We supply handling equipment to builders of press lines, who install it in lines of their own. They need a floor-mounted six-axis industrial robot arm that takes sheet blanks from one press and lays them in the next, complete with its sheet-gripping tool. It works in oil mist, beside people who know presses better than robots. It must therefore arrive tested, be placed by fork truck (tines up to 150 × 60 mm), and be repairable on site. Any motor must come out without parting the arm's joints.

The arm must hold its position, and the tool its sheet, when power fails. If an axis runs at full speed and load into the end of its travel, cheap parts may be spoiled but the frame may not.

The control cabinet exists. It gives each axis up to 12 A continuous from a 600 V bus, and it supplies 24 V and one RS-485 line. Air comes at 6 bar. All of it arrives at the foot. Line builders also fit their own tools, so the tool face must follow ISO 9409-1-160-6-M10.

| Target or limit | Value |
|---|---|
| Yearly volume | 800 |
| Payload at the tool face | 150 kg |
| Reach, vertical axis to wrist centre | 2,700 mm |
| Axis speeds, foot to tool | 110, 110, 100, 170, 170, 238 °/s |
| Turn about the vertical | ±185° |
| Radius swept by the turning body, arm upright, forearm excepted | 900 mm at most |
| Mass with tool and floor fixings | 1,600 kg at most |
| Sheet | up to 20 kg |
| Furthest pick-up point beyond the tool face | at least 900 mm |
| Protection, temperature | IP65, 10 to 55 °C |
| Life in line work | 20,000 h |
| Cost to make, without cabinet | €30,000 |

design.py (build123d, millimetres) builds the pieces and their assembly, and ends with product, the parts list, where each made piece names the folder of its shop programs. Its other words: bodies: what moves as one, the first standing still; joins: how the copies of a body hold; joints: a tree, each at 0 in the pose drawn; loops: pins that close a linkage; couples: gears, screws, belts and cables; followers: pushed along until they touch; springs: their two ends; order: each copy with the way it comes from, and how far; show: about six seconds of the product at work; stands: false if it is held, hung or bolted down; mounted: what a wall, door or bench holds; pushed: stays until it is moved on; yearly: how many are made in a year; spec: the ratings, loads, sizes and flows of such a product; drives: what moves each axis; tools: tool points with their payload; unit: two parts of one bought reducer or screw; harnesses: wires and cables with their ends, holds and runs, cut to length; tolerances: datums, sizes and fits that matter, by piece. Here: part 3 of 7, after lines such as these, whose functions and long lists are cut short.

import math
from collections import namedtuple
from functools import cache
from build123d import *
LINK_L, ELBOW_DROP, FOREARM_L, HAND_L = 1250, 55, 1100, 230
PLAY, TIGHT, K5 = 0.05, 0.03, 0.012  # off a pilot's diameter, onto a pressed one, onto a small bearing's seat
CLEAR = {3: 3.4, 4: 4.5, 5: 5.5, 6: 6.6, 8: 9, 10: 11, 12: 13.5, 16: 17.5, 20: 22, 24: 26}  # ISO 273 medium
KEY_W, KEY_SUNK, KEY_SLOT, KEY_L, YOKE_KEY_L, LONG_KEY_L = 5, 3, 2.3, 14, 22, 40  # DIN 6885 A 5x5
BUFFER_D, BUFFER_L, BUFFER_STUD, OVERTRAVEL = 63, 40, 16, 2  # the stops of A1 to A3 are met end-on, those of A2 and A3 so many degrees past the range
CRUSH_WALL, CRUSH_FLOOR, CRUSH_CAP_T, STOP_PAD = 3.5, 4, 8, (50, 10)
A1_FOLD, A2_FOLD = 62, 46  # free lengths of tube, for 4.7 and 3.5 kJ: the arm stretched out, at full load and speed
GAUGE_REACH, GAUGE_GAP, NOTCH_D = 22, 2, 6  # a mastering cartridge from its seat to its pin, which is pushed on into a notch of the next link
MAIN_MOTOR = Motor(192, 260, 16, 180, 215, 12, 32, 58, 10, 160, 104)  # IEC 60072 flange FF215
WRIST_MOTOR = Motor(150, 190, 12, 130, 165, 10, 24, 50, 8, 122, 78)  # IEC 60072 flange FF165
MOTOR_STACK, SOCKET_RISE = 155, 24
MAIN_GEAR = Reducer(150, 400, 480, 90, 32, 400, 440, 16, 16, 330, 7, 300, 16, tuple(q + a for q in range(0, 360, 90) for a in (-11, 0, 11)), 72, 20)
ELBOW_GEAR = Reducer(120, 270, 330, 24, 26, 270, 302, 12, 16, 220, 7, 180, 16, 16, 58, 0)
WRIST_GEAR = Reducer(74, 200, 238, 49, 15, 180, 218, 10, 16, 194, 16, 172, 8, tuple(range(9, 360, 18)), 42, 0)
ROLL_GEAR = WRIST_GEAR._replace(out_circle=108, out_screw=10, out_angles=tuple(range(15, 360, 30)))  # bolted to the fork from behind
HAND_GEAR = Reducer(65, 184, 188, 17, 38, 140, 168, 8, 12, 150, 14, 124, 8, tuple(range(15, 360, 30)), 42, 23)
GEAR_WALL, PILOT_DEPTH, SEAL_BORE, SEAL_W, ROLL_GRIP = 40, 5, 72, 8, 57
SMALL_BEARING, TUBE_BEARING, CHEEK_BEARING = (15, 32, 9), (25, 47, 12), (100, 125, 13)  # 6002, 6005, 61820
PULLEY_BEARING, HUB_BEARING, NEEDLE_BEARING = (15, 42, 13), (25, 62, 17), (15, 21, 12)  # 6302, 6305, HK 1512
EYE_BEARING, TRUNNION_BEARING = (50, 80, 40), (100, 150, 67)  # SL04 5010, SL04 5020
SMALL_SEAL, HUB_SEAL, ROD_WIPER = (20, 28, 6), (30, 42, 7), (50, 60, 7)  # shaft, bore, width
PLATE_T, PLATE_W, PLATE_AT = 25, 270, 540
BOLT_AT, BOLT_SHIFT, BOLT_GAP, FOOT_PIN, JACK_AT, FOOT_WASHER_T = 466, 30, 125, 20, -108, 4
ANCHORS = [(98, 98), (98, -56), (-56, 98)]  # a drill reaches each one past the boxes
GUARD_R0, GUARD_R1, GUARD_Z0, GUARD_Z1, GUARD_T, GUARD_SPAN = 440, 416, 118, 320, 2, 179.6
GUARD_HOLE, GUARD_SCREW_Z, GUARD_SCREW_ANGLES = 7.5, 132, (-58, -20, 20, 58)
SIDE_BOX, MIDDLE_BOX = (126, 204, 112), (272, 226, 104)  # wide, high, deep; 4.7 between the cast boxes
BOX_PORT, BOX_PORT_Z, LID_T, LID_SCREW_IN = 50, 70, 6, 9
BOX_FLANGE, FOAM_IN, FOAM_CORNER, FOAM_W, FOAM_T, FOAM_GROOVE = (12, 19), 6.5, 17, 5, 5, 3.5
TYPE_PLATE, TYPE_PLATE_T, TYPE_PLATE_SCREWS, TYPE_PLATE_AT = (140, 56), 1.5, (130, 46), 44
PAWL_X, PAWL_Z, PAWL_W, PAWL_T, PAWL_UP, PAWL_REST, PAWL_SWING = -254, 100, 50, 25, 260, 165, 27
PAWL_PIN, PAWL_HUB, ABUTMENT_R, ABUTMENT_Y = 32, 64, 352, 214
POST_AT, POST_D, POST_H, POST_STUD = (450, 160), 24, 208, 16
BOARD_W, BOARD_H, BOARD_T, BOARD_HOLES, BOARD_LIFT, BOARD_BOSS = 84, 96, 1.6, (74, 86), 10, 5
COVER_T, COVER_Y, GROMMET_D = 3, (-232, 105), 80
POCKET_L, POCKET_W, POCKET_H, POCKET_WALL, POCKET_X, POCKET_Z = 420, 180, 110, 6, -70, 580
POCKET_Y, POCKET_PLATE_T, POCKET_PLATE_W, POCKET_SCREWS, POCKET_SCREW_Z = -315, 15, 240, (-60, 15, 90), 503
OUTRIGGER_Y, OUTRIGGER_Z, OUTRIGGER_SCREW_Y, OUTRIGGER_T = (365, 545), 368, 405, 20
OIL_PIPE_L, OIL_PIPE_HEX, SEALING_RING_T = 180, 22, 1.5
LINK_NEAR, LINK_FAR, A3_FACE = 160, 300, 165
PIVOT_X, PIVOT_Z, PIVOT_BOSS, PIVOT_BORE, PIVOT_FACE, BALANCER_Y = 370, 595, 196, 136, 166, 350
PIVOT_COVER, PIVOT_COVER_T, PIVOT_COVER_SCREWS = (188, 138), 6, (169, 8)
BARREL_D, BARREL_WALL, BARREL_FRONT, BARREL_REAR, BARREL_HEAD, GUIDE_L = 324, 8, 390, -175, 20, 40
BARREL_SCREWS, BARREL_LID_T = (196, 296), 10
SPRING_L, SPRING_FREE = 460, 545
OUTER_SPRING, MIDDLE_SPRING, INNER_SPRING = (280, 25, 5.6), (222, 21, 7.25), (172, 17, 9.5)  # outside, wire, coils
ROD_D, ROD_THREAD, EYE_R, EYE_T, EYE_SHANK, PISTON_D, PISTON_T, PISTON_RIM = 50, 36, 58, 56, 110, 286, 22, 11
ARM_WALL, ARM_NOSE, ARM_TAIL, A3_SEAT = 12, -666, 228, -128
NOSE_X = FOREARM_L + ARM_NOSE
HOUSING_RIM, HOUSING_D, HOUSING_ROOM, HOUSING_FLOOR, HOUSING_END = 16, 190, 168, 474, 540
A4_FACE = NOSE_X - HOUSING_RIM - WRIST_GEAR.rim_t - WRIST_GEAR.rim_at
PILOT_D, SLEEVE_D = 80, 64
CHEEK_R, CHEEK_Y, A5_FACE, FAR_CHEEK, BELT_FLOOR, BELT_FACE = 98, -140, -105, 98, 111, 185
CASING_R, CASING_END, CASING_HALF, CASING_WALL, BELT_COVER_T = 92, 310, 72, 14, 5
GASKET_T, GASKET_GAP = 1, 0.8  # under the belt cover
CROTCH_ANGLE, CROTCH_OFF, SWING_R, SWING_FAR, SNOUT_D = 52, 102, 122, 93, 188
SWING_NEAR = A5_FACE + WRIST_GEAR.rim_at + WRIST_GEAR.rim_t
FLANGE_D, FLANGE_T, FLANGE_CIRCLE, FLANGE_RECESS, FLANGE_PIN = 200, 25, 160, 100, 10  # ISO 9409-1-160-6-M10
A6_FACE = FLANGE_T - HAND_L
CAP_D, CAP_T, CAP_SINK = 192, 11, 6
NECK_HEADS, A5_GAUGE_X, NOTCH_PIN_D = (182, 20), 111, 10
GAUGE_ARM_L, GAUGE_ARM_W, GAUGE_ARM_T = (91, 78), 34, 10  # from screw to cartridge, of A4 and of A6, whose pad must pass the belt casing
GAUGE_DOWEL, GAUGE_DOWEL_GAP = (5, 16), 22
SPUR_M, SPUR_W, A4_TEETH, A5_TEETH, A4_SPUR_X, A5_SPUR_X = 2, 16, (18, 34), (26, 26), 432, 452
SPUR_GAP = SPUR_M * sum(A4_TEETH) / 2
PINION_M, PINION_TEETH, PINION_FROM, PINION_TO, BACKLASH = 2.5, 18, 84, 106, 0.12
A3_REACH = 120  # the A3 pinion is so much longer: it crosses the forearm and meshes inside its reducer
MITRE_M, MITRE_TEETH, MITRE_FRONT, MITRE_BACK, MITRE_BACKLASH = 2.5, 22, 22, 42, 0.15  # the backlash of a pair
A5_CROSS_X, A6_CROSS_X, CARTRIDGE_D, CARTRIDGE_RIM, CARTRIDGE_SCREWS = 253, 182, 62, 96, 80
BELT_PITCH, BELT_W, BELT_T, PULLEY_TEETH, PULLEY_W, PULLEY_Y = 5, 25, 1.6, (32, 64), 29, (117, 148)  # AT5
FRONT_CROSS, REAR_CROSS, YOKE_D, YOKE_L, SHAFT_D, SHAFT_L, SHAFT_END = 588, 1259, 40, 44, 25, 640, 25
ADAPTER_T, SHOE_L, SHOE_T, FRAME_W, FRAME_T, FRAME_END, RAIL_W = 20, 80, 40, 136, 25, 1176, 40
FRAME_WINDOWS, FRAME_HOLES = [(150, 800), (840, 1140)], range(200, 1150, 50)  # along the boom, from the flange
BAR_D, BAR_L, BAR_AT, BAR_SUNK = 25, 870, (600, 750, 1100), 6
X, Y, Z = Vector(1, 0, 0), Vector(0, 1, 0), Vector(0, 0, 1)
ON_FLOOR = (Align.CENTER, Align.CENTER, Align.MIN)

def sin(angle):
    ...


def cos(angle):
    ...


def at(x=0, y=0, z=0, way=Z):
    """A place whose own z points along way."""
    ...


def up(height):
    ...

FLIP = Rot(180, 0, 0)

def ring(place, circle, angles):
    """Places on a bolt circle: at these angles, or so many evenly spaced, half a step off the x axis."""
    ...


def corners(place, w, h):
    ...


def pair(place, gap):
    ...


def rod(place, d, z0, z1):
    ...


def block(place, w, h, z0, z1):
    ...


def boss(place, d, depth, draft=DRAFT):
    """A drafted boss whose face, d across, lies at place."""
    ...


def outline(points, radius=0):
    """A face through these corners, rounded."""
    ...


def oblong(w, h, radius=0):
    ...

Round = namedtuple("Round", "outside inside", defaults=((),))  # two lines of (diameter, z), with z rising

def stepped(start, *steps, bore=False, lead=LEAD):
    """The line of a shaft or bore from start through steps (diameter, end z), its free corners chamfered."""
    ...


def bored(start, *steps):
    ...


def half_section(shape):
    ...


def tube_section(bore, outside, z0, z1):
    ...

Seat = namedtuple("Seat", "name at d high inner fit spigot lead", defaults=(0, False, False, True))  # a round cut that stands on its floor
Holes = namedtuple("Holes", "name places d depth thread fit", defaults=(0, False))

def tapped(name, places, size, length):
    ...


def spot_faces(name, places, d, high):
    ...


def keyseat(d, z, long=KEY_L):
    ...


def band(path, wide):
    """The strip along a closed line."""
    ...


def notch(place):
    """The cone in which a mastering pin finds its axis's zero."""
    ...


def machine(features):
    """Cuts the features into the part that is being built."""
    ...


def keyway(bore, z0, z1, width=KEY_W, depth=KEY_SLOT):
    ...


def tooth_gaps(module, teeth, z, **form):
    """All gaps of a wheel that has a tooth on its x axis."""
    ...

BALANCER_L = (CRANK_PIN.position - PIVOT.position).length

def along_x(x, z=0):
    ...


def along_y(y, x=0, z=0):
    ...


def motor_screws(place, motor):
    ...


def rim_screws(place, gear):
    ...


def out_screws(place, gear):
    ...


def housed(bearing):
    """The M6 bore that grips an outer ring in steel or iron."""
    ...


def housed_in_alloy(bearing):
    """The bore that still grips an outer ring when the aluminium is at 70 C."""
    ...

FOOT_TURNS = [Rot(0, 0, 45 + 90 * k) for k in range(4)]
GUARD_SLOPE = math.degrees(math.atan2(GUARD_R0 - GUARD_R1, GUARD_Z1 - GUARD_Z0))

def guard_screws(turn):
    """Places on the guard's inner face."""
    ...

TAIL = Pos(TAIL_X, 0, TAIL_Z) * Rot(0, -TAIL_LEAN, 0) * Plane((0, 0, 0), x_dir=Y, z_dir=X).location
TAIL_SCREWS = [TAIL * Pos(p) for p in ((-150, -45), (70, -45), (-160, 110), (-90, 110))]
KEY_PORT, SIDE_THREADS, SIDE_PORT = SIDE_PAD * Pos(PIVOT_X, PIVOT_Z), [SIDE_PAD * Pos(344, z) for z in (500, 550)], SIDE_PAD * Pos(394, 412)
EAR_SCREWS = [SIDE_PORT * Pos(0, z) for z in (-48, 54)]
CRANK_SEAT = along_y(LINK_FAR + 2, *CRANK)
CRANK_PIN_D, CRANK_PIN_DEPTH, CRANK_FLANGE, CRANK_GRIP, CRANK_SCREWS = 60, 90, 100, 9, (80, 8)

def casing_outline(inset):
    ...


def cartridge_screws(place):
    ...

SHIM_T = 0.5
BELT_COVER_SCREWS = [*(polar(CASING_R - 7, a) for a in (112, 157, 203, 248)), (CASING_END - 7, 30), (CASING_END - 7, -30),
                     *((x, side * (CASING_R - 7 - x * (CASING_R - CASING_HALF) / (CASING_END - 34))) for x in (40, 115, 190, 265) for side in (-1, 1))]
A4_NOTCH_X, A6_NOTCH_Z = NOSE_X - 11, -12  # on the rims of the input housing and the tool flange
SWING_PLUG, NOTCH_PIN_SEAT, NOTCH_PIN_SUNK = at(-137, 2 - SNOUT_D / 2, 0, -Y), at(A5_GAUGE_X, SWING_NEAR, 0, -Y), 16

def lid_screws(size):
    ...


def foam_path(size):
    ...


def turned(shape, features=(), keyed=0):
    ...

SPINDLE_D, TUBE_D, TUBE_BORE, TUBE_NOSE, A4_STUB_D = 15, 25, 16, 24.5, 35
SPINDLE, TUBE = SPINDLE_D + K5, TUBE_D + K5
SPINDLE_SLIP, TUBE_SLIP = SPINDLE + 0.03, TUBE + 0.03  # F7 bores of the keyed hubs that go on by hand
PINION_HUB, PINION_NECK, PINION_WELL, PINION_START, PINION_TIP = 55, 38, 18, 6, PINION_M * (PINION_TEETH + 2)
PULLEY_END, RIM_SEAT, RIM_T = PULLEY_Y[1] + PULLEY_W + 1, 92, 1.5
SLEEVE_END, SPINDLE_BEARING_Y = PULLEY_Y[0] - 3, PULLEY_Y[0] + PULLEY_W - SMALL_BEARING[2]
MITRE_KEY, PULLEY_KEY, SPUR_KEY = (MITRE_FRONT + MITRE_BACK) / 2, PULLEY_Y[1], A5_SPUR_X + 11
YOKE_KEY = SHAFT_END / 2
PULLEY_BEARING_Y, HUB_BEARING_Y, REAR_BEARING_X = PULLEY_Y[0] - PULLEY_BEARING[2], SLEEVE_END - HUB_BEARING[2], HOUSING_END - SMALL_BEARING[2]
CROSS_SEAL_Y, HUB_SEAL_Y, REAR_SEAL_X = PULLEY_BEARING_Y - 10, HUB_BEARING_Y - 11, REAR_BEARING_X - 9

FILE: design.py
CROSS_SHAFT = Round(stepped(MITRE_FRONT, (SPINDLE, MITRE_BACK + SMALL_BEARING[2]), (SMALL_SEAL[0], PULLEY_BEARING_Y), (SPINDLE, PULLEY_END)))
CROSS_SHAFT_KEYS = [keyseat(SPINDLE_D, MITRE_KEY), keyseat(SPINDLE_D, PULLEY_KEY, LONG_KEY_L)]
PINION_SHAFT_END = FRONT_CROSS - YOKE_L + SHAFT_END
PINION_SHAFT = Round(stepped(A4_SPUR_X + 6, (SPINDLE, HOUSING_FLOOR + PULLEY_BEARING[2]), (SMALL_SEAL[0], REAR_BEARING_X), (SPINDLE, PINION_SHAFT_END)))
PINION_SHAFT_KEYS = [keyseat(SPINDLE_D, SPUR_KEY), keyseat(SPINDLE_D, PINION_SHAFT_END - YOKE_KEY, YOKE_KEY_L)]
HOLLOW_SHAFT_END = SPINDLE_BEARING_Y - 1
HOLLOW_SHAFT = Round(stepped(MITRE_FRONT, (TUBE, MITRE_BACK + TUBE_BEARING[2]), (HUB_SEAL[0], HUB_BEARING_Y), (TUBE, HOLLOW_SHAFT_END), lead=0.8),
                     bored(MITRE_FRONT, (TUBE_BORE, HOLLOW_SHAFT_END)))
HOLLOW_SHAFT_KEYS = [keyseat(TUBE_D, MITRE_KEY), keyseat(TUBE_D, HOLLOW_SHAFT_END - 11)]
TUBE_START, TUBE_END = A6_CROSS_X + MITRE_BACK + 1, HOUSING_FLOOR + TUBE_BEARING[2]  # its nose carries the A6 spindle right behind that spindle's gear
NEEDLE_SEAT = NEEDLE_BEARING[1] - 0.018  # N6, for the drawn cup
TUBE_SEATS = stepped(A5_CROSS_X + MITRE_FRONT, (TUBE, A5_CROSS_X + MITRE_BACK + TUBE_BEARING[2]), (28, A5_SPUR_X), (TUBE, TUBE_END))
A5_TUBE = Round([*stepped(TUBE_START, (TUBE_NOSE, TUBE_END))[:2], (TUBE_NOSE, TUBE_SEATS[0][1]), *TUBE_SEATS[1:]],
                bored(TUBE_START, (NEEDLE_SEAT, TUBE_START + NEEDLE_BEARING[2]), (TUBE_BORE, TUBE_END)))
A5_TUBE_KEYS = [keyseat(TUBE_D, A5_CROSS_X + MITRE_KEY), keyseat(TUBE_D, SPUR_KEY)]
MOTOR_X = FOREARM_L + ARM_TAIL
A6_SHAFT_X = MOTOR_X - WRIST_MOTOR.reach - 1 - SHAFT_L
A6_SPINDLE = Round(stepped(A6_CROSS_X + MITRE_FRONT, (SPINDLE, TUBE_END + 2), (SMALL_SEAL[0], REAR_BEARING_X), (SPINDLE, A6_SHAFT_X - 1)))  # the collar takes the gear's thrust
A6_SPINDLE_KEYS = [keyseat(SPINDLE_D, A6_CROSS_X + MITRE_KEY), keyseat(SPINDLE_D, A6_SHAFT_X - 1 - YOKE_KEY, YOKE_KEY_L)]
SPINDLE_HEAD_Y, SPINDLE_HEAD_D, SPINDLE_HEAD_T, PULLEY_WASHER_T = A5_FACE + PILOT_DEPTH + 1, 20, 12, 1.6
A5_SPINDLE = Round(stepped(SPINDLE_HEAD_Y, (SPINDLE_HEAD_D, SPINDLE_HEAD_Y + SPINDLE_HEAD_T), (SPINDLE, PULLEY_END - 1)))
A5_SPINDLE_KEYS = [keyseat(SPINDLE_D, A5_FACE + 48, LONG_KEY_L), keyseat(SPINDLE_D, PULLEY_END - 17, YOKE_KEY_L)]
A5_SPINDLE_THREAD = tapped("pulley screw", [up(PULLEY_END - 1)], 6, 16)
DRIVE_SHAFT = Round(stepped(0, (SPINDLE, SHAFT_END), (SHAFT_D, SHAFT_L - SHAFT_END), (SPINDLE, SHAFT_L)))
DRIVE_SHAFT_KEYS = [keyseat(SPINDLE_D, 12), keyseat(SPINDLE_D, SHAFT_L - 12)]


def make_cross_shaft():
    return turned(CROSS_SHAFT, CROSS_SHAFT_KEYS)


def make_pinion_shaft():
    return turned(PINION_SHAFT, PINION_SHAFT_KEYS)


def make_hollow_shaft():
    return turned(HOLLOW_SHAFT, HOLLOW_SHAFT_KEYS)


def make_a5_tube():
    return turned(A5_TUBE, A5_TUBE_KEYS)


def make_a6_spindle():
    return turned(A6_SPINDLE, A6_SPINDLE_KEYS)


def make_a5_spindle():
    return turned(A5_SPINDLE, [*A5_SPINDLE_KEYS, A5_SPINDLE_THREAD])


def make_drive_shaft():
    return turned(DRIVE_SHAFT, DRIVE_SHAFT_KEYS)


# ---------------------------------------------------------------- bearing sleeves and housings of the wrist
CARTRIDGE = Round(stepped(MITRE_BACK, (CARTRIDGE_D - PLAY, BELT_FLOOR), (CARTRIDGE_RIM, PULLEY_Y[0])),
                  bored(MITRE_BACK, (housed(SMALL_BEARING), MITRE_BACK + SMALL_BEARING[2]), (28, MITRE_BACK + 11), (25, CROSS_SEAL_Y), (SMALL_SEAL[1], PULLEY_BEARING_Y - 1),
                        (35, PULLEY_BEARING_Y), (housed(PULLEY_BEARING), PULLEY_Y[0])))
CARTRIDGE_EARS = [(34, -18), (34, 18), (8, 47), (-8, 47), (-34, 18), (-34, -18), (-8, -47), (8, -47)]
CARTRIDGE_GROOVE = (58, 100, 103.4)  # for the O-ring that keeps the oil from the belts: diameter, from, to
CARTRIDGE_CUTS = [Holes("screws", cartridge_screws(up(PULLEY_Y[0])), CLEAR[6], 7)]
TRUNNION_SLEEVE = Round(stepped(MITRE_BACK, (SLEEVE_D - PLAY, SWING_FAR), (CHEEK_BEARING[0] + K5, BELT_FLOOR), (CHEEK_BEARING[0] + 6, SLEEVE_END)),
                        bored(MITRE_BACK, (housed(TUBE_BEARING), MITRE_BACK + TUBE_BEARING[2]), (38, HUB_SEAL_Y), (HUB_SEAL[1], HUB_BEARING_Y - 1),
                              (53, HUB_BEARING_Y), (housed(HUB_BEARING), SLEEVE_END)))
TRUNNION_SLEEVE_CUTS = [*spot_faces("counterbore", ring(up(SLEEVE_END - 7), 82, 6), 11, 8), Holes("screws", ring(up(SLEEVE_END - 7), 82, 6), CLEAR[6], 15)]
NECK_START = A5_CROSS_X + MITRE_BACK
NECK_SLEEVE = Round(stepped(NECK_START, (SLEEVE_D + TIGHT, A4_FACE - PILOT_DEPTH), (PILOT_D - PLAY, A4_FACE + PILOT_DEPTH - 0.5)),
                    bored(NECK_START, (housed(TUBE_BEARING), NECK_START + TUBE_BEARING[2]), (42, A4_FACE + PILOT_DEPTH - 0.5)))
INPUT_HOUSING = Round(stepped(NOSE_X - HOUSING_RIM, (WRIST_GEAR.rim, NOSE_X), (HOUSING_D - 3 * PLAY, NOSE_X + 12), (HOUSING_D - 10, HOUSING_FLOOR + 12), (HOUSING_D - 36, HOUSING_END)),
                      bored(NOSE_X - HOUSING_RIM, (WRIST_GEAR.spigot, NOSE_X - 5), (HOUSING_ROOM, HOUSING_FLOOR), (housed_in_alloy(TUBE_BEARING), TUBE_END + 1),
                            (25, REAR_SEAL_X), (SMALL_SEAL[1], REAR_BEARING_X), (housed_in_alloy(SMALL_BEARING), HOUSING_END)))
PINION_SEATS, BEARING_PLATE_SCREWS, BEARING_PLATE_T = pair(Pos(), 2 * SPUR_GAP), (SPUR_GAP, 36), 2
SPUR_PORT_ANGLES = (-45, -135)  # filler and drain of the spur room
SPUR_PORTS = [Rot(0, 0, a) * along_x(WRIST_GEAR.rim / 2, NOSE_X - HOUSING_RIM / 2) for a in SPUR_PORT_ANGLES]
INPUT_HOUSING_CUTS = [
    tapped("oil screws", SPUR_PORTS, 8, 12), Holes("oil ways", SPUR_PORTS, 5, 28),
    *(Seat("oil notch", place, 14, HOUSING_RIM - 2, 1) for place in ring(up(NOSE_X - 2.5) * FLIP, 172, [-a for a in SPUR_PORT_ANGLES])),
    *(Seat("pinion shaft way", place * up(HOUSING_FLOOR - 1), 26, HOUSING_END - HOUSING_FLOOR + 1) for place in PINION_SEATS),
    *(Seat("rear bearing seat", place * up(REAR_BEARING_X), housed_in_alloy(SMALL_BEARING), SMALL_BEARING[2], 25, True) for place in PINION_SEATS),
    *(Seat("seal bore", place * up(REAR_SEAL_X), SMALL_SEAL[1], REAR_BEARING_X - REAR_SEAL_X, 25, True, lead=False) for place in PINION_SEATS),
    *(Seat("front bearing seat", place * up(HOUSING_FLOOR + PULLEY_BEARING[2]) * FLIP, housed_in_alloy(PULLEY_BEARING), PULLEY_BEARING[2], 25, True) for place in PINION_SEATS),
    tapped("bearing plate screws", corners(up(HOUSING_END), *BEARING_PLATE_SCREWS), 5, 16), notch(at(0, -WRIST_GEAR.rim / 2, A4_NOTCH_X, -Y)),
    Holes("wrist screws", rim_screws(up(NOSE_X - HOUSING_RIM) * FLIP, WRIST_GEAR), CLEAR[10], HOUSING_RIM + 1)]
CHEEK_T = A5_FACE - CHEEK_Y
WRIST_CAP = Round([*stepped(-CHEEK_T - PILOT_DEPTH + 1, (PILOT_D - PLAY, 0), (CAP_D, CAP_T), lead=1), (140, CAP_T), (130, CAP_T + 5)])
CAP_THREADS = ring(up(CAP_T + 5), 96, (135, 225, 315, 45))
WRIST_CAP_CUTS = [*spot_faces("counterbore", out_screws(up(CAP_T - CAP_SINK), WRIST_GEAR), 15, CAP_SINK + 1),
                  Holes("screws", out_screws(up(CAP_T - CAP_SINK), WRIST_GEAR), CLEAR[8], CAP_T - CAP_SINK + 1),
                  tapped("jacking threads", CAP_THREADS, 6, 8), Seat("dish", up(CAP_T + 1), 80, 5)]
FLANGE_SINK, FLANGE_SKIRT = 11, 13
TOOL_FLANGE = Round(stepped(-FLANGE_T - FLANGE_SKIRT, (FLANGE_D, 0), lead=1),
                    bored(-FLANGE_T - FLANGE_SKIRT, (HAND_GEAR.out + PLAY, -FLANGE_T), (50, -8), (FLANGE_RECESS, 0)))
TOOL_FLANGE_CUTS = [*spot_faces("counterbore", out_screws(up(-FLANGE_SINK), HAND_GEAR), 15, FLANGE_SINK + 1),
                    Holes("carrier screws", out_screws(up(-FLANGE_SINK), HAND_GEAR), CLEAR[8], FLANGE_T - FLANGE_SINK + 1),
                    tapped("tool screws", ring(Pos(), FLANGE_CIRCLE, 6), 10, 17), Holes("locating pin", ring(Pos(), FLANGE_CIRCLE, (0,)), FLANGE_PIN, 12, fit=True),
                    notch(along_y(FLANGE_D / 2, 0, A6_NOTCH_Z))]


def make_mitre_cartridge():
    with BuildPart() as cartridge:
        add(turned(CARTRIDGE, CARTRIDGE_CUTS))
        revolve(tube_section(CARTRIDGE_GROOVE[0], CARTRIDGE_D + 2, *CARTRIDGE_GROOVE[1:]), Axis.Z, mode=Mode.SUBTRACT)
        extrude(up(BELT_FLOOR) * (oblong(120, 120) - outline(CARTRIDGE_EARS)), 10, mode=Mode.SUBTRACT)
    return cartridge.part


def make_trunnion_sleeve():
    return turned(TRUNNION_SLEEVE, TRUNNION_SLEEVE_CUTS)


def make_neck_sleeve():
    return turned(NECK_SLEEVE)


def make_wrist_input_housing():
    return turned(INPUT_HOUSING, INPUT_HOUSING_CUTS)


def make_wrist_cap():
    return turned(WRIST_CAP, WRIST_CAP_CUTS)


def make_tool_flange():
    return turned(TOOL_FLANGE, TOOL_FLANGE_CUTS)


# ---------------------------------------------------------------- counterbalance
PISTON_Z = BARREL_FRONT - BARREL_HEAD - SPRING_L
ROD_L, ROD_TAIL, ROD_NOSE = int(BALANCER_L) - EYE_SHANK - PISTON_Z, 56, 40  # between its shoulders
ROD_RELIEF = (ROD_THREAD - 4.5, 6)
BALANCER_ROD = Round(stepped(-ROD_TAIL, (ROD_THREAD, 0), (ROD_D - PLAY, ROD_L), (ROD_THREAD, ROD_L + ROD_NOSE), lead=2))
SPRING_PLATE = Round([(120, -PISTON_T), *stepped(-PISTON_RIM - 2, (PISTON_D, 0), (INNER_SPRING[0] - 2 * INNER_SPRING[1] - 4, 12), lead=2)[1:]],
                     bored(-PISTON_T, (ROD_THREAD + 1, 0), (ROD_D + 1, 12)))

CRANK_SHOULDER = BALANCER_Y - EYE_BEARING[2] / 2 - CRANK_SEAT.position.Y
CRANK_END = CRANK_SHOULDER + EYE_BEARING[2]
CRANK_PIN_SHAPE = Round(stepped(2 - CRANK_PIN_DEPTH, (CRANK_PIN_D + 0.08, 0), (CRANK_FLANGE, CRANK_SHOULDER - 10), (58, CRANK_SHOULDER), (EYE_BEARING[0], CRANK_END), lead=1))
CRANK_PIN_CUTS = [tapped("retaining screw", [up(CRANK_END)], 16, 34), *spot_faces("counterbore", ring(up(CRANK_GRIP), *CRANK_SCREWS), 14, 10),
                  Holes("screws", ring(up(CRANK_GRIP), *CRANK_SCREWS), CLEAR[8], CRANK_GRIP + 1)]
EYE_EDGE = [(0, -EYE_R), (-EYE_SHANK, -30), (-EYE_SHANK, 30), (0, EYE_R)]
ROD_EYE_CUTS = [Seat("way for the pin", up(-EYE_T / 2 - 0.5), EYE_BEARING[1] - 6, EYE_T + 0.5),
                Seat("bearing seat", up(-EYE_BEARING[2] / 2), housed(EYE_BEARING), (EYE_T + EYE_BEARING[2]) / 2, EYE_BEARING[1] - 7, True),
                tapped("rod thread", [at(-EYE_SHANK, way=-X)], ROD_THREAD, ROD_NOSE + 5)]
GAUGE_POST = Round(stepped(-POST_STUD, (12, 0), (POST_D, POST_H), lead=1))
GAUGE_POST_CUTS = [notch(up(POST_H))]
NOTCH_PIN_H = SWING_NEAR - A5_FACE - GAUGE_GAP
NOTCH_PIN = Round(stepped(-NOTCH_PIN_SUNK, (NOTCH_PIN_D + 0.02, NOTCH_PIN_H)))  # passes through the A5 reducer's rim, and ends under the A5 cartridge
NOTCH_PIN_CUTS = [notch(up(NOTCH_PIN_H))]


def make_balancer_rod():
    with BuildPart() as piece:
        add(turned(BALANCER_ROD))
        for z in (-ROD_RELIEF[1], ROD_L):  # thread reliefs
            revolve(tube_section(ROD_RELIEF[0], ROD_THREAD + 2, z, z + ROD_RELIEF[1]), Axis.Z, mode=Mode.SUBTRACT)
    return piece.part


def make_spring_plate():
    return turned(SPRING_PLATE)


def make_crank_pin():
    return turned(CRANK_PIN_SHAPE, CRANK_PIN_CUTS)


def eye_face():
    with BuildSketch() as eye:
        Circle(EYE_R)
        add(outline(EYE_EDGE))
    return eye.sketch.face()


def make_rod_eye():
    with BuildPart() as eye:
        extrude(eye_face(), EYE_T / 2, both=True)
        machine(ROD_EYE_CUTS)
    return eye.part


def sleeve(bore, outside, z0, z1):
    with BuildPart() as piece:
        revolve(tube_section(bore, outside, z0, z1), Axis.Z)
    return piece.part


def make_outer_spring():
    return sleeve(OUTER_SPRING[0] - 2 * OUTER_SPRING[1], OUTER_SPRING[0], 0, SPRING_L)


def make_middle_spring():
    return sleeve(MIDDLE_SPRING[0] - 2 * MIDDLE_SPRING[1], MIDDLE_SPRING[0], 0, SPRING_L)


def make_inner_spring():
    return sleeve(INNER_SPRING[0] - 2 * INNER_SPRING[1], INNER_SPRING[0], 0, SPRING_L)


POST_RELIEF = (9.4, 3)


def make_notch_pin():
    return turned(NOTCH_PIN, NOTCH_PIN_CUTS)


def make_gauge_post():
    with BuildPart() as post:
        add(turned(GAUGE_POST, GAUGE_POST_CUTS))
        revolve(tube_section(POST_RELIEF[0], 14, -POST_RELIEF[1], 0), Axis.Z, mode=Mode.SUBTRACT)
    return post.part


# ---------------------------------------------------------------- crush stops of A1 and A2
CRUSH_BORE, CRUSH_SPIGOT = BUFFER_D - 2 * CRUSH_WALL, 3
CRUSH_TRIGGER = (BUFFER_D - 3, CRUSH_FLOOR + 10, CRUSH_FLOOR + 16)  # the first fold starts in this groove: diameter, from, to
CRUSH_CAP = Round(stepped(-CRUSH_CAP_T - CRUSH_SPIGOT, (CRUSH_BORE + 2 * TIGHT, -CRUSH_CAP_T), (BUFFER_D, 0)))
CRUSH_CAP_THREAD = tapped("pad stud", [Pos()], 8, CRUSH_CAP_T + CRUSH_SPIGOT + 3)


def crush_blank(fold):
    top = CRUSH_FLOOR + fold
    return Round(stepped(-BUFFER_STUD, (12, 0), (BUFFER_D, top)),
                 [(0, -BUFFER_STUD), (0, CRUSH_FLOOR), (CRUSH_BORE, CRUSH_FLOOR), *bored(CRUSH_FLOOR, (CRUSH_BORE, top))[2:]])


def crush_tube(fold):
    with BuildPart() as tube:
        add(turned(crush_blank(fold)))
        revolve(tube_section(CRUSH_TRIGGER[0], BUFFER_D + 2, *CRUSH_TRIGGER[1:]), Axis.Z, mode=Mode.SUBTRACT)
        revolve(tube_section(POST_RELIEF[0], 14, -POST_RELIEF[1], 0), Axis.Z, mode=Mode.SUBTRACT)
    return tube.part


def make_a1_crush_tube():
    return crush_tube(A1_FOLD)


def make_a2_crush_tube():
    return crush_tube(A2_FOLD)


def make_crush_cap():
    return turned(CRUSH_CAP, [CRUSH_CAP_THREAD])


# ---------------------------------------------------------------- the pipes that bring the A2 oil plugs out past the motor
OIL_PIPE = Round([*stepped(-14, (16, 0))[:2], (16, 0), (OIL_PIPE_HEX - 1, 0), (OIL_PIPE_HEX + 5, 2), (OIL_PIPE_HEX + 5, OIL_PIPE_L - 2), (OIL_PIPE_HEX - 1, OIL_PIPE_L)])
OIL_PIPE_RELIEF = (13, 3)
OIL_PIPE_CUTS = [tapped("oil plug", [up(OIL_PIPE_L)], 16, 16), Holes("oil way", [up(OIL_PIPE_L)], 9, OIL_PIPE_L + 16)]


def make_oil_pipe():
    with BuildPart() as pipe:
        add(turned(OIL_PIPE, OIL_PIPE_CUTS))
        extrude(hexagon(OIL_PIPE_HEX), OIL_PIPE_L, both=True, mode=Mode.INTERSECT)
        revolve(tube_section(OIL_PIPE_RELIEF[0], 18, -OIL_PIPE_RELIEF[1], 0), Axis.Z, mode=Mode.SUBTRACT)
    return pipe.part


# ================================================================ pieces of sheet and plate
def pierced(face, *patterns):
    """A flat blank with round holes: patterns of (places, diameter)."""
    with BuildSketch() as blank:
        add(face)
        for places, d in patterns:
            with Locations(*places):
                Circle(d / 2, mode=Mode.SUBTRACT)
    return blank.sketch.face()


def disc(d):
    return Face(Wire.make_circle(d / 2))


def plate(face, thickness, features=()):
    with BuildPart() as piece:
        extrude(face, thickness, Z)
        if features:
            machine(features)
    return piece.part


PLATE_FRAME = FOOT_TURNS[0] * Pos(-PLATE_AT, 0)
FLOOR_PLATE_CUTS = [tapped("foot bolts", [PLATE_FRAME * Pos(BOLT_AT, side * BOLT_GAP / 2, PLATE_T) for side in (-1, 1)], 24, PLATE_T + 7),
                    Holes("locating pin", [PLATE_FRAME * Pos(BOLT_AT, 0, PLATE_T)], FOOT_PIN, PLATE_T + 2, fit=True)]


def floor_plate_blank():
    return pierced(oblong(PLATE_W, PLATE_W, 4), (ANCHORS, CLEAR[20]))


def make_floor_plate():
    return plate(floor_plate_blank(), PLATE_T, FLOOR_PLATE_CUTS)


def make_cable_guard():
    lean = Vector(cos(GUARD_SLOPE), sin(GUARD_SLOPE)) * GUARD_T
    wall = [(GUARD_R0, GUARD_Z0), (GUARD_R0 + lean.X, GUARD_Z0 + lean.Y), (GUARD_R1 + lean.X, GUARD_Z1 + lean.Y), (GUARD_R1, GUARD_Z1)]
    with BuildPart() as guard:
        revolve(Rot(0, 0, -GUARD_SPAN / 2) * (Plane.XZ * outline(wall)), Axis.Z, GUARD_SPAN)
        add([rod(place, GUARD_HOLE, -2, 5) for place in guard_screws(0)], mode=Mode.SUBTRACT)
    return guard.part


POWER_SOCKET, POWER_WINDOW, POWER_SCREWS = Pos(0, 12), (36, 112), (32, 130)  # heavy-duty housing, size 24 B
DATA_SOCKET, AIR_INLET, SIGNAL_SOCKET, SPARE_PORTS = Pos(0, -35), Pos(-85, 55), Pos(-30, 55), [Pos(-15, -55), Pos(60, 50), Pos(60, -25)]


def lid_blank(size, *patterns):
    return pierced(oblong(size[0], size[1] + 2, 10), (lid_screws(size), CLEAR[5]), *patterns)


def power_lid_blank():
    return (lid_blank(SIDE_BOX) - POWER_SOCKET * oblong(*POWER_WINDOW, 3)).face()


def data_lid_blank():
    return lid_blank(SIDE_BOX, ([DATA_SOCKET], 20.5))


def interface_plate_blank():
    return lid_blank(MIDDLE_BOX, ([AIR_INLET, SIGNAL_SOCKET], 20.5), (SPARE_PORTS, 32))


def gasket_blank(size):
    return band(foam_path(size), FOAM_W)


def type_plate_blank():
    return pierced(oblong(*TYPE_PLATE, 3), (corners(Pos(), *TYPE_PLATE_SCREWS), CLEAR[3]))


POWER_LID_CUTS = [tapped("socket screws", corners(POWER_SOCKET * up(LID_T), *POWER_SCREWS), 4, LID_T + 2)]


def make_power_lid():
    return plate(power_lid_blank(), LID_T, POWER_LID_CUTS)


def make_data_lid():
    return plate(data_lid_blank(), LID_T)


def make_interface_plate():
    return plate(interface_plate_blank(), LID_T)


def make_box_gasket():
    return plate(gasket_blank(SIDE_BOX), FOAM_T)


def make_interface_gasket():
    return plate(gasket_blank(MIDDLE_BOX), FOAM_T)


def make_type_plate():
    return plate(type_plate_blank(), TYPE_PLATE_T)


def belt_cover_blank():
    return pierced(casing_outline(0), (BELT_COVER_SCREWS, CLEAR[5]))


def belt_gasket_blank():
    return (belt_cover_blank() - casing_outline(CASING_WALL)).face()


def make_belt_cover():
    return plate(belt_cover_blank(), BELT_COVER_T)


def make_belt_cover_gasket():
    return plate(belt_gasket_blank(), GASKET_T)


def shim_blank():
    return pierced(outline([(x * 1.03, y) for x, y in CARTRIDGE_EARS], 4), ([Pos()], CARTRIDGE_D + 0.4), (cartridge_screws(Pos()), CLEAR[6]))


def make_mitre_shim():
    return plate(shim_blank(), SHIM_T)


def pulley_rim_blank(bore=RIM_SEAT):
    return pierced(disc(108), ([Pos()], bore))


def make_pulley_rim():
    return plate(pulley_rim_blank(), RIM_T)


def barrel_lid_blank():
    face = (disc(BARREL_D) + oblong(BARREL_D + 6, BARREL_SCREWS[0] + 32, 14)).face()
    return pierced(face, (corners(Pos(), *BARREL_SCREWS[::-1]), CLEAR[12]), ([Pos()], 10))


def make_balancer_lid():
    return plate(barrel_lid_blank(), BARREL_LID_T)


RETAINER_T, TRUNNION_RETAINER_T = 8, 15


def retainer_blank(bearing):
    return pierced(disc(bearing[0] + 12), ([Pos()], CLEAR[16]))


def make_eye_retainer():
    return plate(retainer_blank(EYE_BEARING), RETAINER_T)


def make_trunnion_retainer():
    return plate(retainer_blank(TRUNNION_BEARING), TRUNNION_RETAINER_T)


COUNTERSINK = 13.5  # for ISO 10642 M6


def trunnion_cover_blank():
    return pierced(disc(PIVOT_COVER[0]), ([Pos()], PIVOT_COVER[1]))


def make_trunnion_cover():
    """It shuts the outer rings of the trunnion bearings in against their shoulder."""
    with BuildPart() as cover:
        extrude(trunnion_cover_blank(), PIVOT_COVER_T, Z)
        with Locations(*ring(up(PIVOT_COVER_T), *PIVOT_COVER_SCREWS)):
            CounterSinkHole(CLEAR[6] / 2, COUNTERSINK / 2, counter_sink_angle=90)
    return cover.part


def pawl_blank(bore=PAWL_PIN):
    with BuildSketch() as blank:
        add(Pos(PAWL_UP / 2, 0) * oblong(PAWL_UP, PAWL_W, 6))
        Circle(PAWL_HUB / 2)
        fillet([v for v in blank.vertices() if abs(v.X) < PAWL_HUB / 2 and abs(v.Y) > 1], 8)
        Circle(bore / 2, mode=Mode.SUBTRACT)
    return blank.sketch.face()


def make_trailing_stop():
    return plate(pawl_blank(), PAWL_T)


def bearing_plate_blank():
    return pierced(oblong(2 * SPUR_GAP + 44, 50, 12), ([Pos(), *PINION_SEATS], 27), (corners(Pos(), *BEARING_PLATE_SCREWS), CLEAR[5]))


def make_bearing_plate():
    return plate(bearing_plate_blank(), BEARING_PLATE_T)


def gauge_arm_cuts(long):
    top = up(GAUGE_ARM_T)
    return [tapped("zero gauge", [top * Pos(0, long)], 12, GAUGE_ARM_T + 4), Holes("screw", [top], CLEAR[8], GAUGE_ARM_T + 1),
            Holes("dowels", pair(top, GAUGE_DOWEL_GAP), GAUGE_DOWEL[0], GAUGE_ARM_T + 2, fit=True)]


def gauge_arm_blank(long):
    return Pos(0, long / 2 + 1) * oblong(GAUGE_ARM_W, long + 22, 5)


def gauge_holder(long):
    return plate(gauge_arm_blank(long), GAUGE_ARM_T, gauge_arm_cuts(long))


def make_gauge_arm():
    return gauge_holder(GAUGE_ARM_L[0])


def make_short_gauge_arm():
    return gauge_holder(GAUGE_ARM_L[1])


def bend_section(radius, thickness):
    """A quarter bend about the origin, between +x and +y."""
    return ((disc(2 * (radius + thickness)) - disc(2 * radius)) & outline([(0, 0), (99, 0), (99, 99), (0, 99)])).face()


# The slot cover lies on the column's tail: x across, y up the slope. Its ear carries the grommet.
COVER_EDGE = [(COVER_Y[0] + COVER_T, -126), (COVER_Y[1], -126), (COVER_Y[1], 0), (-70, 0), (-70, 160), (-216, 160), (-216, 12), (COVER_Y[0] + COVER_T, 4)]
EAR_EDGE = [(0, -126), (0, 4), (-92, 24), (-104, 16), (-128, -92), (-122, -102)]
EAR = Plane((COVER_Y[0], 0, -COVER_T), x_dir=Z, z_dir=-X).location
GROMMET = (TAIL * EAR).inverse() * SIDE_PORT


def cover_blank():
    return pierced(outline(COVER_EDGE), ([TAIL.inverse() * place for place in TAIL_SCREWS], CLEAR[8]))


def ear_blank():
    return pierced(outline(EAR_EDGE), ([GROMMET], GROMMET_D - 10), ([(TAIL * EAR).inverse() * place for place in EAR_SCREWS], CLEAR[6]))


def make_slot_cover():
    with BuildPart() as cover:
        extrude(cover_blank(), COVER_T, Z)
        extrude(Plane((COVER_EDGE[0][0], EAR_EDGE[0][1], -COVER_T), x_dir=-X, z_dir=Y) * bend_section(COVER_T, COVER_T), EAR_EDGE[1][1] - EAR_EDGE[0][1], Y)
        extrude(EAR * ear_blank(), COVER_T, -X)
    return cover.part


# ---------------------------------------------------------------- fork pockets
POCKET_R_OUT, POCKET_PLATE_Z, OUTRIGGER_R = 12, (-26, 118), 30
POCKET_HOLES = [Pos(x - POCKET_SCREWS[1], 0) for x in POCKET_SCREWS]


def make_fork_pocket():
    with BuildPart() as pocket:
        with BuildSketch(Plane.YZ):
            RectangleRounded(POCKET_W, POCKET_H, POCKET_R_OUT)
            RectangleRounded(POCKET_W - 2 * POCKET_WALL, POCKET_H - 2 * POCKET_WALL, POCKET_R_OUT - POCKET_WALL, mode=Mode.SUBTRACT)
        extrude(amount=POCKET_L / 2, both=True)
    return pocket.part


def pocket_strip(y0, y1):
    return Pos(0, (y0 + y1) / 2) * oblong(POCKET_PLATE_W, y1 - y0)


def pocket_blank():
    return pierced(pocket_strip(*POCKET_PLATE_Z), (POCKET_HOLES, CLEAR[16]))


def make_pocket_plate():
    return plate(pocket_blank(), POCKET_PLATE_T)


OUTRIGGER_CUTS = [tapped("table screws", [place * FLIP for place in POCKET_HOLES], 16, OUTRIGGER_T + 6)]
OUTRIGGER_FOOT = (OUTRIGGER_Y[0] - OUTRIGGER_SCREW_Y, OUTRIGGER_Y[1] - OUTRIGGER_SCREW_Y - OUTRIGGER_R - OUTRIGGER_T)
OUTRIGGER_LEG = POCKET_SCREW_Z + POCKET_PLATE_Z[1] - OUTRIGGER_Z - OUTRIGGER_R - OUTRIGGER_T


def make_pocket_outrigger():
    knee = OUTRIGGER_R + OUTRIGGER_T
    with BuildPart() as bracket:
        extrude(pocket_strip(*OUTRIGGER_FOOT), OUTRIGGER_T, Z)
        extrude(Plane((-POCKET_PLATE_W / 2, OUTRIGGER_FOOT[1], knee), x_dir=-Z, z_dir=X) * bend_section(OUTRIGGER_R, OUTRIGGER_T), POCKET_PLATE_W, X)
        with Locations((0, OUTRIGGER_FOOT[1] + knee - OUTRIGGER_T / 2, knee)):
            Box(POCKET_PLATE_W, OUTRIGGER_T, OUTRIGGER_LEG, align=ON_FLOOR)
        machine(OUTRIGGER_CUTS)
    return bracket.part


# ================================================================ boom, on the tool flange
ADAPTER = Round(stepped(-6, (FLANGE_RECESS - PLAY, 0), (FLANGE_D - 10, ADAPTER_T), lead=1))
RAIL_GAP, FRAME_Y = FRAME_W - RAIL_W, -FRAME_T / 2
SHOE_FOOT, SHOE_GRIP, SHOE_PIN = Pos(0, (FRAME_T + SHOE_T) / 2, ADAPTER_T) * FLIP, 9, 8
SHOE_SCREWS, SHOE_PINS = corners(SHOE_FOOT * up(SHOE_GRIP), 64, 21), pair(SHOE_FOOT, 112)
ADAPTER_SCREWS = ring(Pos(), FLANGE_CIRCLE, (90, 210, 270, 330))
ADAPTER_CUTS = [*spot_faces("counterbore", SHOE_SCREWS, 18, 18), Holes("shoe screws", SHOE_SCREWS, CLEAR[10], SHOE_GRIP + 1),
                Holes("shoe pins", [place * FLIP for place in SHOE_PINS], SHOE_PIN + 0.05, 11, fit=True),
                Holes("flange screws", [place * FLIP for place in ADAPTER_SCREWS], CLEAR[10], ADAPTER_T + 1),
                Holes("locating pin", ring(FLIP, FLANGE_CIRCLE, (0,)), FLANGE_PIN + 0.2, ADAPTER_T + 1)]
ROOT_SCREWS = corners(at(0, FRAME_Y, ADAPTER_T + SHOE_L / 2, -Y), RAIL_GAP, SHOE_L - 32)
SHOE_CUTS = [tapped("adapter screws", [place * up(-SHOE_GRIP) for place in SHOE_SCREWS], 10, 19), Holes("dowels", SHOE_PINS, SHOE_PIN, 11, fit=True),
             tapped("frame screws", [place * up(-FRAME_T) for place in ROOT_SCREWS], 10, 24),
             Seat("recess", along_y(FRAME_T / 2 + SHOE_T - 10, 0, ADAPTER_T + SHOE_L / 2 + 6), 56, 11)]
EJECTOR = at(0, FRAME_Y, 124, -Y) * Rot(0, 0, 90)
EJECTOR_SCREWS = ring(Pos(), 70, (90, 270))
FRAME_CUTS = [Holes("root screws", ROOT_SCREWS, CLEAR[10], FRAME_T + 1), tapped("ejector screws", [EJECTOR * place for place in EJECTOR_SCREWS], 5, 12),
              Holes("grid", [place for z in FRAME_HOLES for place in pair(at(0, FRAME_Y, z, -Y), RAIL_GAP)], CLEAR[8], FRAME_T + 1)]
BAR_GROOVE, BAR_Y = 22, FRAME_Y + BAR_SUNK - BAR_D / 2
BAR_CUTS = [tapped("frame screws", [along_y(BAR_D / 2, 0, side * RAIL_GAP / 2) for side in (-1, 1)], 8, BAR_D + 6)]


def make_boom_adapter():
    return turned(ADAPTER, ADAPTER_CUTS)


def make_boom_shoe():
    with BuildPart() as shoe:
        with Locations((0, (FRAME_T + SHOE_T) / 2, ADAPTER_T)):
            Box(FRAME_W, SHOE_T, SHOE_L, align=ON_FLOOR)
        machine(SHOE_CUTS)
    return shoe.part


def make_boom_frame():
    with BuildPart() as frame:
        with Locations(up(ADAPTER_T)):
            Box(FRAME_W, FRAME_T, FRAME_END - ADAPTER_T, align=ON_FLOOR)
        with BuildSketch(Plane.XZ):
            for start, end in FRAME_WINDOWS:
                with Locations((0, (start + end) / 2)):
                    RectangleRounded(FRAME_W - 2 * RAIL_W, end - start, 8)
        extrude(amount=FRAME_T, both=True, mode=Mode.SUBTRACT)
        with Locations(*((0, FRAME_Y, z) for z in BAR_AT)):
            Box(FRAME_W, 2 * BAR_SUNK, BAR_GROOVE, mode=Mode.SUBTRACT)
        machine(FRAME_CUTS)
    return frame.part


def make_cross_bar():
    with BuildPart() as bar:
        Cylinder(BAR_D / 2, BAR_L)
        machine(BAR_CUTS)
    return bar.part


def make_resolver_board():
    return plate(pierced(oblong(BOARD_W, BOARD_H), (corners(Pos(), *BOARD_HOLES), 3.2)), BOARD_T)


# ================================================================ bought: servo motors, with the flange on z = 0 and the sockets toward +x
def octagon(side, corner):
    h = side / 2
    return [(i * a, j * b) for i, j, turn in ((1, 1, 1), (-1, 1, -1), (-1, -1, 1), (1, -1, -1)) for a, b in ((h, h - corner), (h - corner, h))[::turn]]


def motor_bays(motor):
    """Where stator, brake and resolver lie along the motor."""
    return [(round(a * motor.length), round(b * motor.length)) for a, b in ((0.14, 0.58), (0.66, 0.79), (0.86, 0.95))]


def motor_sockets(motor):
    """The mouths of the power and the resolver socket."""
    x = motor.side / 2 + SOCKET_RISE
    if motor == MAIN_MOTOR:
        return [at(x, -24, z, -Y) for z in (172, 226)]
    return [at(x, y, z, -Z) for y, z in ((-24, 128), (24, 142))]


def motor_housing(motor):
    side, length, (stator, brake, resolver) = motor.side, motor.length, motor_bays(motor)
    corner = round(side - motor.circle * cos(45) + 1.25 * motor.screw)
    with BuildPart() as housing:
        extrude(outline(octagon(side, 0.1 * side), 4), motor.flange)
        extrude(outline(octagon(side - 4, corner - 4), 8), brake[0] - 2)
        extrude(outline(octagon(side - 8, corner - 5), 8), brake[0])  # seam of the end shield
        extrude(up(brake[0]) * outline(octagon(side - 4, corner - 4), 8), brake[1] + 8 - brake[0])
        extrude(up(brake[1] + 8) * outline(octagon(side - 12, corner - 6), 14), length - brake[1] - 8)
        fillet(housing.edges().group_by(Axis.Z)[-1], 7)
        add([rod(Pos(), motor.pilot - PLAY, 1 - PILOT_DEPTH, 0), rod(Pos(), 0.24 * side, length, length + 2)])
        for mouth_at in motor_sockets(motor):  # angled M23 sockets
            knee = (mouth_at * up(-24)).position
            add([rod(mouth_at, 24, -24, 0), block(at(*knee, X), 27, 27, -SOCKET_RISE - 8, 13)])
        bays = [(motor.stator, *stator), (0.8 * motor.stator, *brake), (56, *resolver), (motor.shaft + 8, -PILOT_DEPTH, resolver[1] + 1)]
        add([rod(Pos(), *bay) for bay in bays], mode=Mode.SUBTRACT)
        add([rod(place, CLEAR[motor.screw], 0, motor.flange) for place in motor_screws(Pos(), motor)], mode=Mode.SUBTRACT)
    return housing.part


def motor_rotor(motor):
    stator, _, resolver = motor_bays(motor)
    with BuildPart() as rotor:
        journal = motor.shaft + 8 - 2 * PLAY
        line = stepped(-motor.reach, (motor.shaft - 0.02, 0), (journal, stator[0] + 2), (motor.rotor, stator[1] - 2), (journal, resolver[1]))
        revolve(Rot(0, 0, 180) * half_section(Round(line)), Axis.Z)
        add(keyway(motor.shaft, 8 - motor.reach, -8, motor.key - 0.02, 3))
        if motor == MAIN_MOTOR:
            add(rod(Pos(), 10, -motor.reach, 26 - motor.reach), mode=Mode.SUBTRACT)
    return rotor.part


def make_main_motor():
    return motor_housing(MAIN_MOTOR)


def make_main_rotor():
    return motor_rotor(MAIN_MOTOR)


def make_main_stator():
    return sleeve(MAIN_MOTOR.rotor + 1.6, MAIN_MOTOR.stator, *motor_bays(MAIN_MOTOR)[0])


def make_main_brake():
    return sleeve(MAIN_MOTOR.shaft + 9, 0.8 * MAIN_MOTOR.stator, *motor_bays(MAIN_MOTOR)[1])


def make_main_resolver():
    return sleeve(MAIN_MOTOR.shaft + 9, 56, *motor_bays(MAIN_MOTOR)[2])


def make_wrist_motor():
    return motor_housing(WRIST_MOTOR)


def make_wrist_rotor():
    return motor_rotor(WRIST_MOTOR)


def make_wrist_stator():
    return sleeve(WRIST_MOTOR.rotor + 1.6, WRIST_MOTOR.stator, *motor_bays(WRIST_MOTOR)[0])


def make_wrist_brake():
    return sleeve(WRIST_MOTOR.shaft + 9, 0.8 * WRIST_MOTOR.stator, *motor_bays(WRIST_MOTOR)[1])


def make_wrist_resolver():
    return sleeve(WRIST_MOTOR.shaft + 9, 56, *motor_bays(WRIST_MOTOR)[2])


# ================================================================ bought: cycloidal reducers, with the carrier's face on z = 0 and the case below it
def gear_core(gear):
    """Bore, outside and width of a reducer's two main bearings."""
    bore = gear.out if gear.out_t < 10 else gear.spigot - 40
    return bore, bore + round(0.6 * (gear.spigot - bore)), round(gear.length / 6)


def main_bearings(place, gear):
    return [place * up(-gear.out_t - 1 - SEAL_W - gear_core(gear)[2]), place * up(7 - gear.length)]


def out_thread(gear):
    return 30 if gear.out_screw == 16 else gear.out_t


def reducer_case(gear):
    (bore, outside, width), top, rim_top = gear_core(gear), -gear.out_t - 1, -gear.rim_at
    line = stepped(-gear.length, (gear.spigot - PLAY, rim_top - gear.rim_t), (gear.rim, rim_top), (gear.case, top), lead=0.8)
    steps = [(gear.bore, -gear.length, 5 - gear.length), (bore + 4, 5 - gear.length, 7 - gear.length), (outside, 7 - gear.length, 7 - gear.length + width),
             (bore + 1, 7 - gear.length + width, top - SEAL_W - width), (outside, top - SEAL_W - width, top)]
    with BuildPart() as case:
        revolve(half_section(Round(line, [(d, z) for d, *ends in steps for z in ends])), Axis.Z)
        add([rod(place, CLEAR[gear.rim_screw], -gear.rim_t, 0) for place in rim_screws(up(rim_top), gear)], mode=Mode.SUBTRACT)
        if gear == ROLL_GEAR:
            add(rod(Pos(), bore, -gear.length, 0), mode=Mode.SUBTRACT)
        if gear == ELBOW_GEAR:  # its rear cover carries the input seal
            revolve(tube_section(SEAL_BORE, SEAL_BORE + 16, -gear.length - SEAL_W, -gear.length), Axis.Z)
        if gear == WRIST_GEAR:
            add(rod(Pos(A5_GAUGE_X, 0, rim_top), CLEAR[NOTCH_PIN_D], -gear.rim_t, 0), mode=Mode.SUBTRACT)
        if gear.sink:
            add([rod(place, 1.5 * gear.rim_screw + 2, -gear.sink, 3) for place in rim_screws(up(rim_top), gear)], mode=Mode.SUBTRACT)
    return case.part


def reducer_carrier(gear):
    bore = gear_core(gear)[0]
    if bore == gear.out:
        shape = Round(stepped(6 - gear.length, (bore, -gear.out_t), (bore - PLAY, 0)), bored(6 - gear.length, (gear.bore, 0)))
    else:
        shape = Round(stepped(6 - gear.length, (bore, -gear.out_t), (gear.out, 0)), bored(6 - gear.length, (gear.bore, -PILOT_DEPTH), (PILOT_D, 0)))
    with BuildPart() as carrier:
        revolve(half_section(shape), Axis.Z)
        holes = [(CLEAR[10], -ROLL_GRIP, 0), (18, -gear.length, -ROLL_GRIP)] if gear == ROLL_GEAR else [(gear.out_screw, -out_thread(gear), 0)]
        add([rod(place, *hole) for place in out_screws(Pos(), gear) for hole in holes], mode=Mode.SUBTRACT)
        add(rod(Pos(), gear.bore + 8, 20 - gear.length, 30 - gear.length), mode=Mode.SUBTRACT)  # holds the input shaft's collar
        if gear == ROLL_GEAR:  # heads of the screws of its output ring
            add([rod(place, 10, 0, 9) - place * up(5) * Solid.extrude(hexagon(5), Z * 5) for place in ring(Pos(), *NECK_HEADS)])
    return carrier.part


def reducer_input(gear, z0, z1, *more):
    """The input shaft with its collar, from z0 to z1, and further lengths (d, z0, z1)."""
    with BuildPart() as shaft:
        add([rod(Pos(), gear.bore - 2 * PLAY, z0, z1), rod(Pos(), gear.bore + 7, 20 - gear.length + PLAY, 30 - gear.length - PLAY)])
        for length in more:
            add(rod(Pos(), *length))
    return shaft.part


def pinion_socket(shaft, place):
    """The first stage takes the teeth of the motor's pinion; place is the motor's flange, turned toward it. Its planet wheels are drawn as one socket."""
    with BuildPart() as teeth:
        add(rod(Pos(), PINION_TIP + 0.5, PINION_FROM, PINION_TO + 1))
        extrude(tooth_gaps(PINION_M, PINION_TEETH, PINION_FROM, backlash=-BACKLASH), PINION_TO + 1 - PINION_FROM, Z, mode=Mode.SUBTRACT)
        add(rod(Pos(), PINION_TIP - 3.5 * PINION_M, PINION_FROM, PINION_TO + 13))
    with BuildPart() as socket:
        add(shaft)
        add(place * teeth.part, mode=Mode.SUBTRACT)
    return socket.part


def keyed_bore(part, bore, z0, z1, width=KEY_W, depth=KEY_SLOT):
    with BuildPart() as hub:
        add(part)
        add([rod(Rot(0, 0, 180), bore, z0, z1), keyway(bore, z0, z1, width, depth)], mode=Mode.SUBTRACT)
    return hub.part


def led_in(part, place, bore):
    """A cone at the mouth of a bore that finds its shaft out of sight."""
    with BuildPart() as hub:
        add(part)
        add(boss(place * up(-2) * FLIP, bore - 0.2, 2, 45), mode=Mode.SUBTRACT)
    return hub.part


def set_screwed(part, place):
    with BuildPart() as hub:
        add(part)
        add(rod(place, 6, -10, 1), mode=Mode.SUBTRACT)
    return hub.part


def make_main_reducer_input():
    return pinion_socket(reducer_input(MAIN_GEAR, -MAIN_GEAR.length, GEAR_WALL - PINION_FROM), up(GEAR_WALL) * FLIP)


def make_elbow_reducer_input():
    motor = up(A3_SEAT - A3_FACE + A3_REACH)
    with BuildPart() as shaft:
        add(pinion_socket(reducer_input(ELBOW_GEAR, 18 - ELBOW_GEAR.length, -10), motor))
        add(rod(motor, PINION_TIP + 1, 0, PINION_FROM), mode=Mode.SUBTRACT)
    return shaft.part


def make_a4_reducer_input():
    wheel = (A4_FACE - A4_SPUR_X - SPUR_W, A4_FACE - A4_SPUR_X)
    with BuildPart() as shaft:
        add(reducer_input(WRIST_GEAR, wheel[1], -PILOT_DEPTH - 1, (A4_STUB_D + TIGHT, *wheel)))
        add(keyway(A4_STUB_D, *wheel, KEY_W - 0.02, KEY_W - KEY_SUNK))
        add(rod(Pos(), 29, wheel[0], 0), mode=Mode.SUBTRACT)
    return shaft.part


def make_a5_reducer_input():
    with BuildPart() as shaft:
        add(keyed_bore(reducer_input(WRIST_GEAR, -WRIST_GEAR.length, -PILOT_DEPTH - 1), SPINDLE_SLIP, -WRIST_GEAR.length, 0))
        add(rod(Pos(), SPINDLE_HEAD_D + 1, A5_FACE - SPINDLE_HEAD_Y - SPINDLE_HEAD_T, 0), mode=Mode.SUBTRACT)
    return shaft.part


def make_a6_reducer_input():
    start = A6_FACE + PULLEY_Y[0] + 8
    return led_in(keyed_bore(reducer_input(HAND_GEAR, start, -PILOT_DEPTH - 1), SPINDLE_SLIP, start, A6_FACE + PULLEY_END + 2), up(start) * FLIP, SPINDLE_SLIP)


def main_bearing(gear):
    bore, outside, width = gear_core(gear)
    return sleeve(bore + 0.06, outside, 0, width)


LIP_SQUEEZE = 0.12


def output_seal(gear):
    bore, outside, _ = gear_core(gear)
    top, lip = -gear.out_t - 1, round(bore - LIP_SQUEEZE * (outside - bore), 1)
    with BuildPart() as seal:
        revolve(half_section(Round([(outside, top - SEAL_W), (outside, top)], [(bore + 1, top - SEAL_W), (lip, top - SEAL_W + 2), (lip, top - SEAL_W + 4), (bore + 1, top)])), Axis.Z)
    return seal.part


def make_main_reducer_case():
    return reducer_case(MAIN_GEAR)


def make_main_reducer_carrier():
    return reducer_carrier(MAIN_GEAR)


def make_main_reducer_bearing():
    return main_bearing(MAIN_GEAR)


def make_main_reducer_seal():
    return output_seal(MAIN_GEAR)


def make_elbow_reducer_case():
    return reducer_case(ELBOW_GEAR)


def make_elbow_reducer_carrier():
    return reducer_carrier(ELBOW_GEAR)


def make_elbow_reducer_bearing():
    return main_bearing(ELBOW_GEAR)


def make_elbow_reducer_seal():
    return output_seal(ELBOW_GEAR)


def make_a4_reducer_case():
    return reducer_case(ROLL_GEAR)


def make_a4_reducer_carrier():
    return reducer_carrier(ROLL_GEAR)


def make_a5_reducer_case():
    return reducer_case(WRIST_GEAR)


def make_a5_reducer_carrier():
    return reducer_carrier(WRIST_GEAR)


def make_wrist_reducer_bearing():
    return main_bearing(WRIST_GEAR)


def make_wrist_reducer_seal():
    return output_seal(WRIST_GEAR)


def make_a6_reducer_case():
    return reducer_case(HAND_GEAR)


def make_a6_reducer_carrier():
    return reducer_carrier(HAND_GEAR)


def make_a6_reducer_bearing():
    return main_bearing(HAND_GEAR)


def make_a6_reducer_seal():
    return output_seal(HAND_GEAR)

# ================================================================ bought: bearings, seals, joints, belts
def raceway(size, play=0):
    """Where the two rings meet; the rolling elements are drawn as one ridge on the inner ring."""
    bore, outside, width = size
    race, ridge = (bore + share * (outside - bore) + play for share in (0.32, 0.55))
    return [(race, width / 3 - play), (ridge, width / 3 - play), (ridge, 2 * width / 3 + play), (race, 2 * width / 3 + play)]


def inner_ring(size):
    (bore, _, width), track = size, raceway(size)
    return turned(Round([(track[0][0], 0), *track, (track[0][0], width)], stepped(0, (bore, width), bore=True, lead=0.3)))


def outer_ring(size):
    (bore, outside, width), track = size, raceway(size, 0.06)
    race, lip = track[0][0], outside - 0.25 * (outside - bore)
    return turned(Round(stepped(0, (outside, width), lead=0.3), [(lip, 0), (lip, 0.3), (race, 0.3), *track, (race, width - 0.3), (lip, width - 0.3), (lip, width)]))


def make_small_bearing_inner():
    return inner_ring(SMALL_BEARING)


def make_small_bearing_outer():
    return outer_ring(SMALL_BEARING)


def make_tube_bearing_inner():
    return inner_ring(TUBE_BEARING)


def make_tube_bearing_outer():
    return outer_ring(TUBE_BEARING)


def make_pulley_bearing_inner():
    return inner_ring(PULLEY_BEARING)
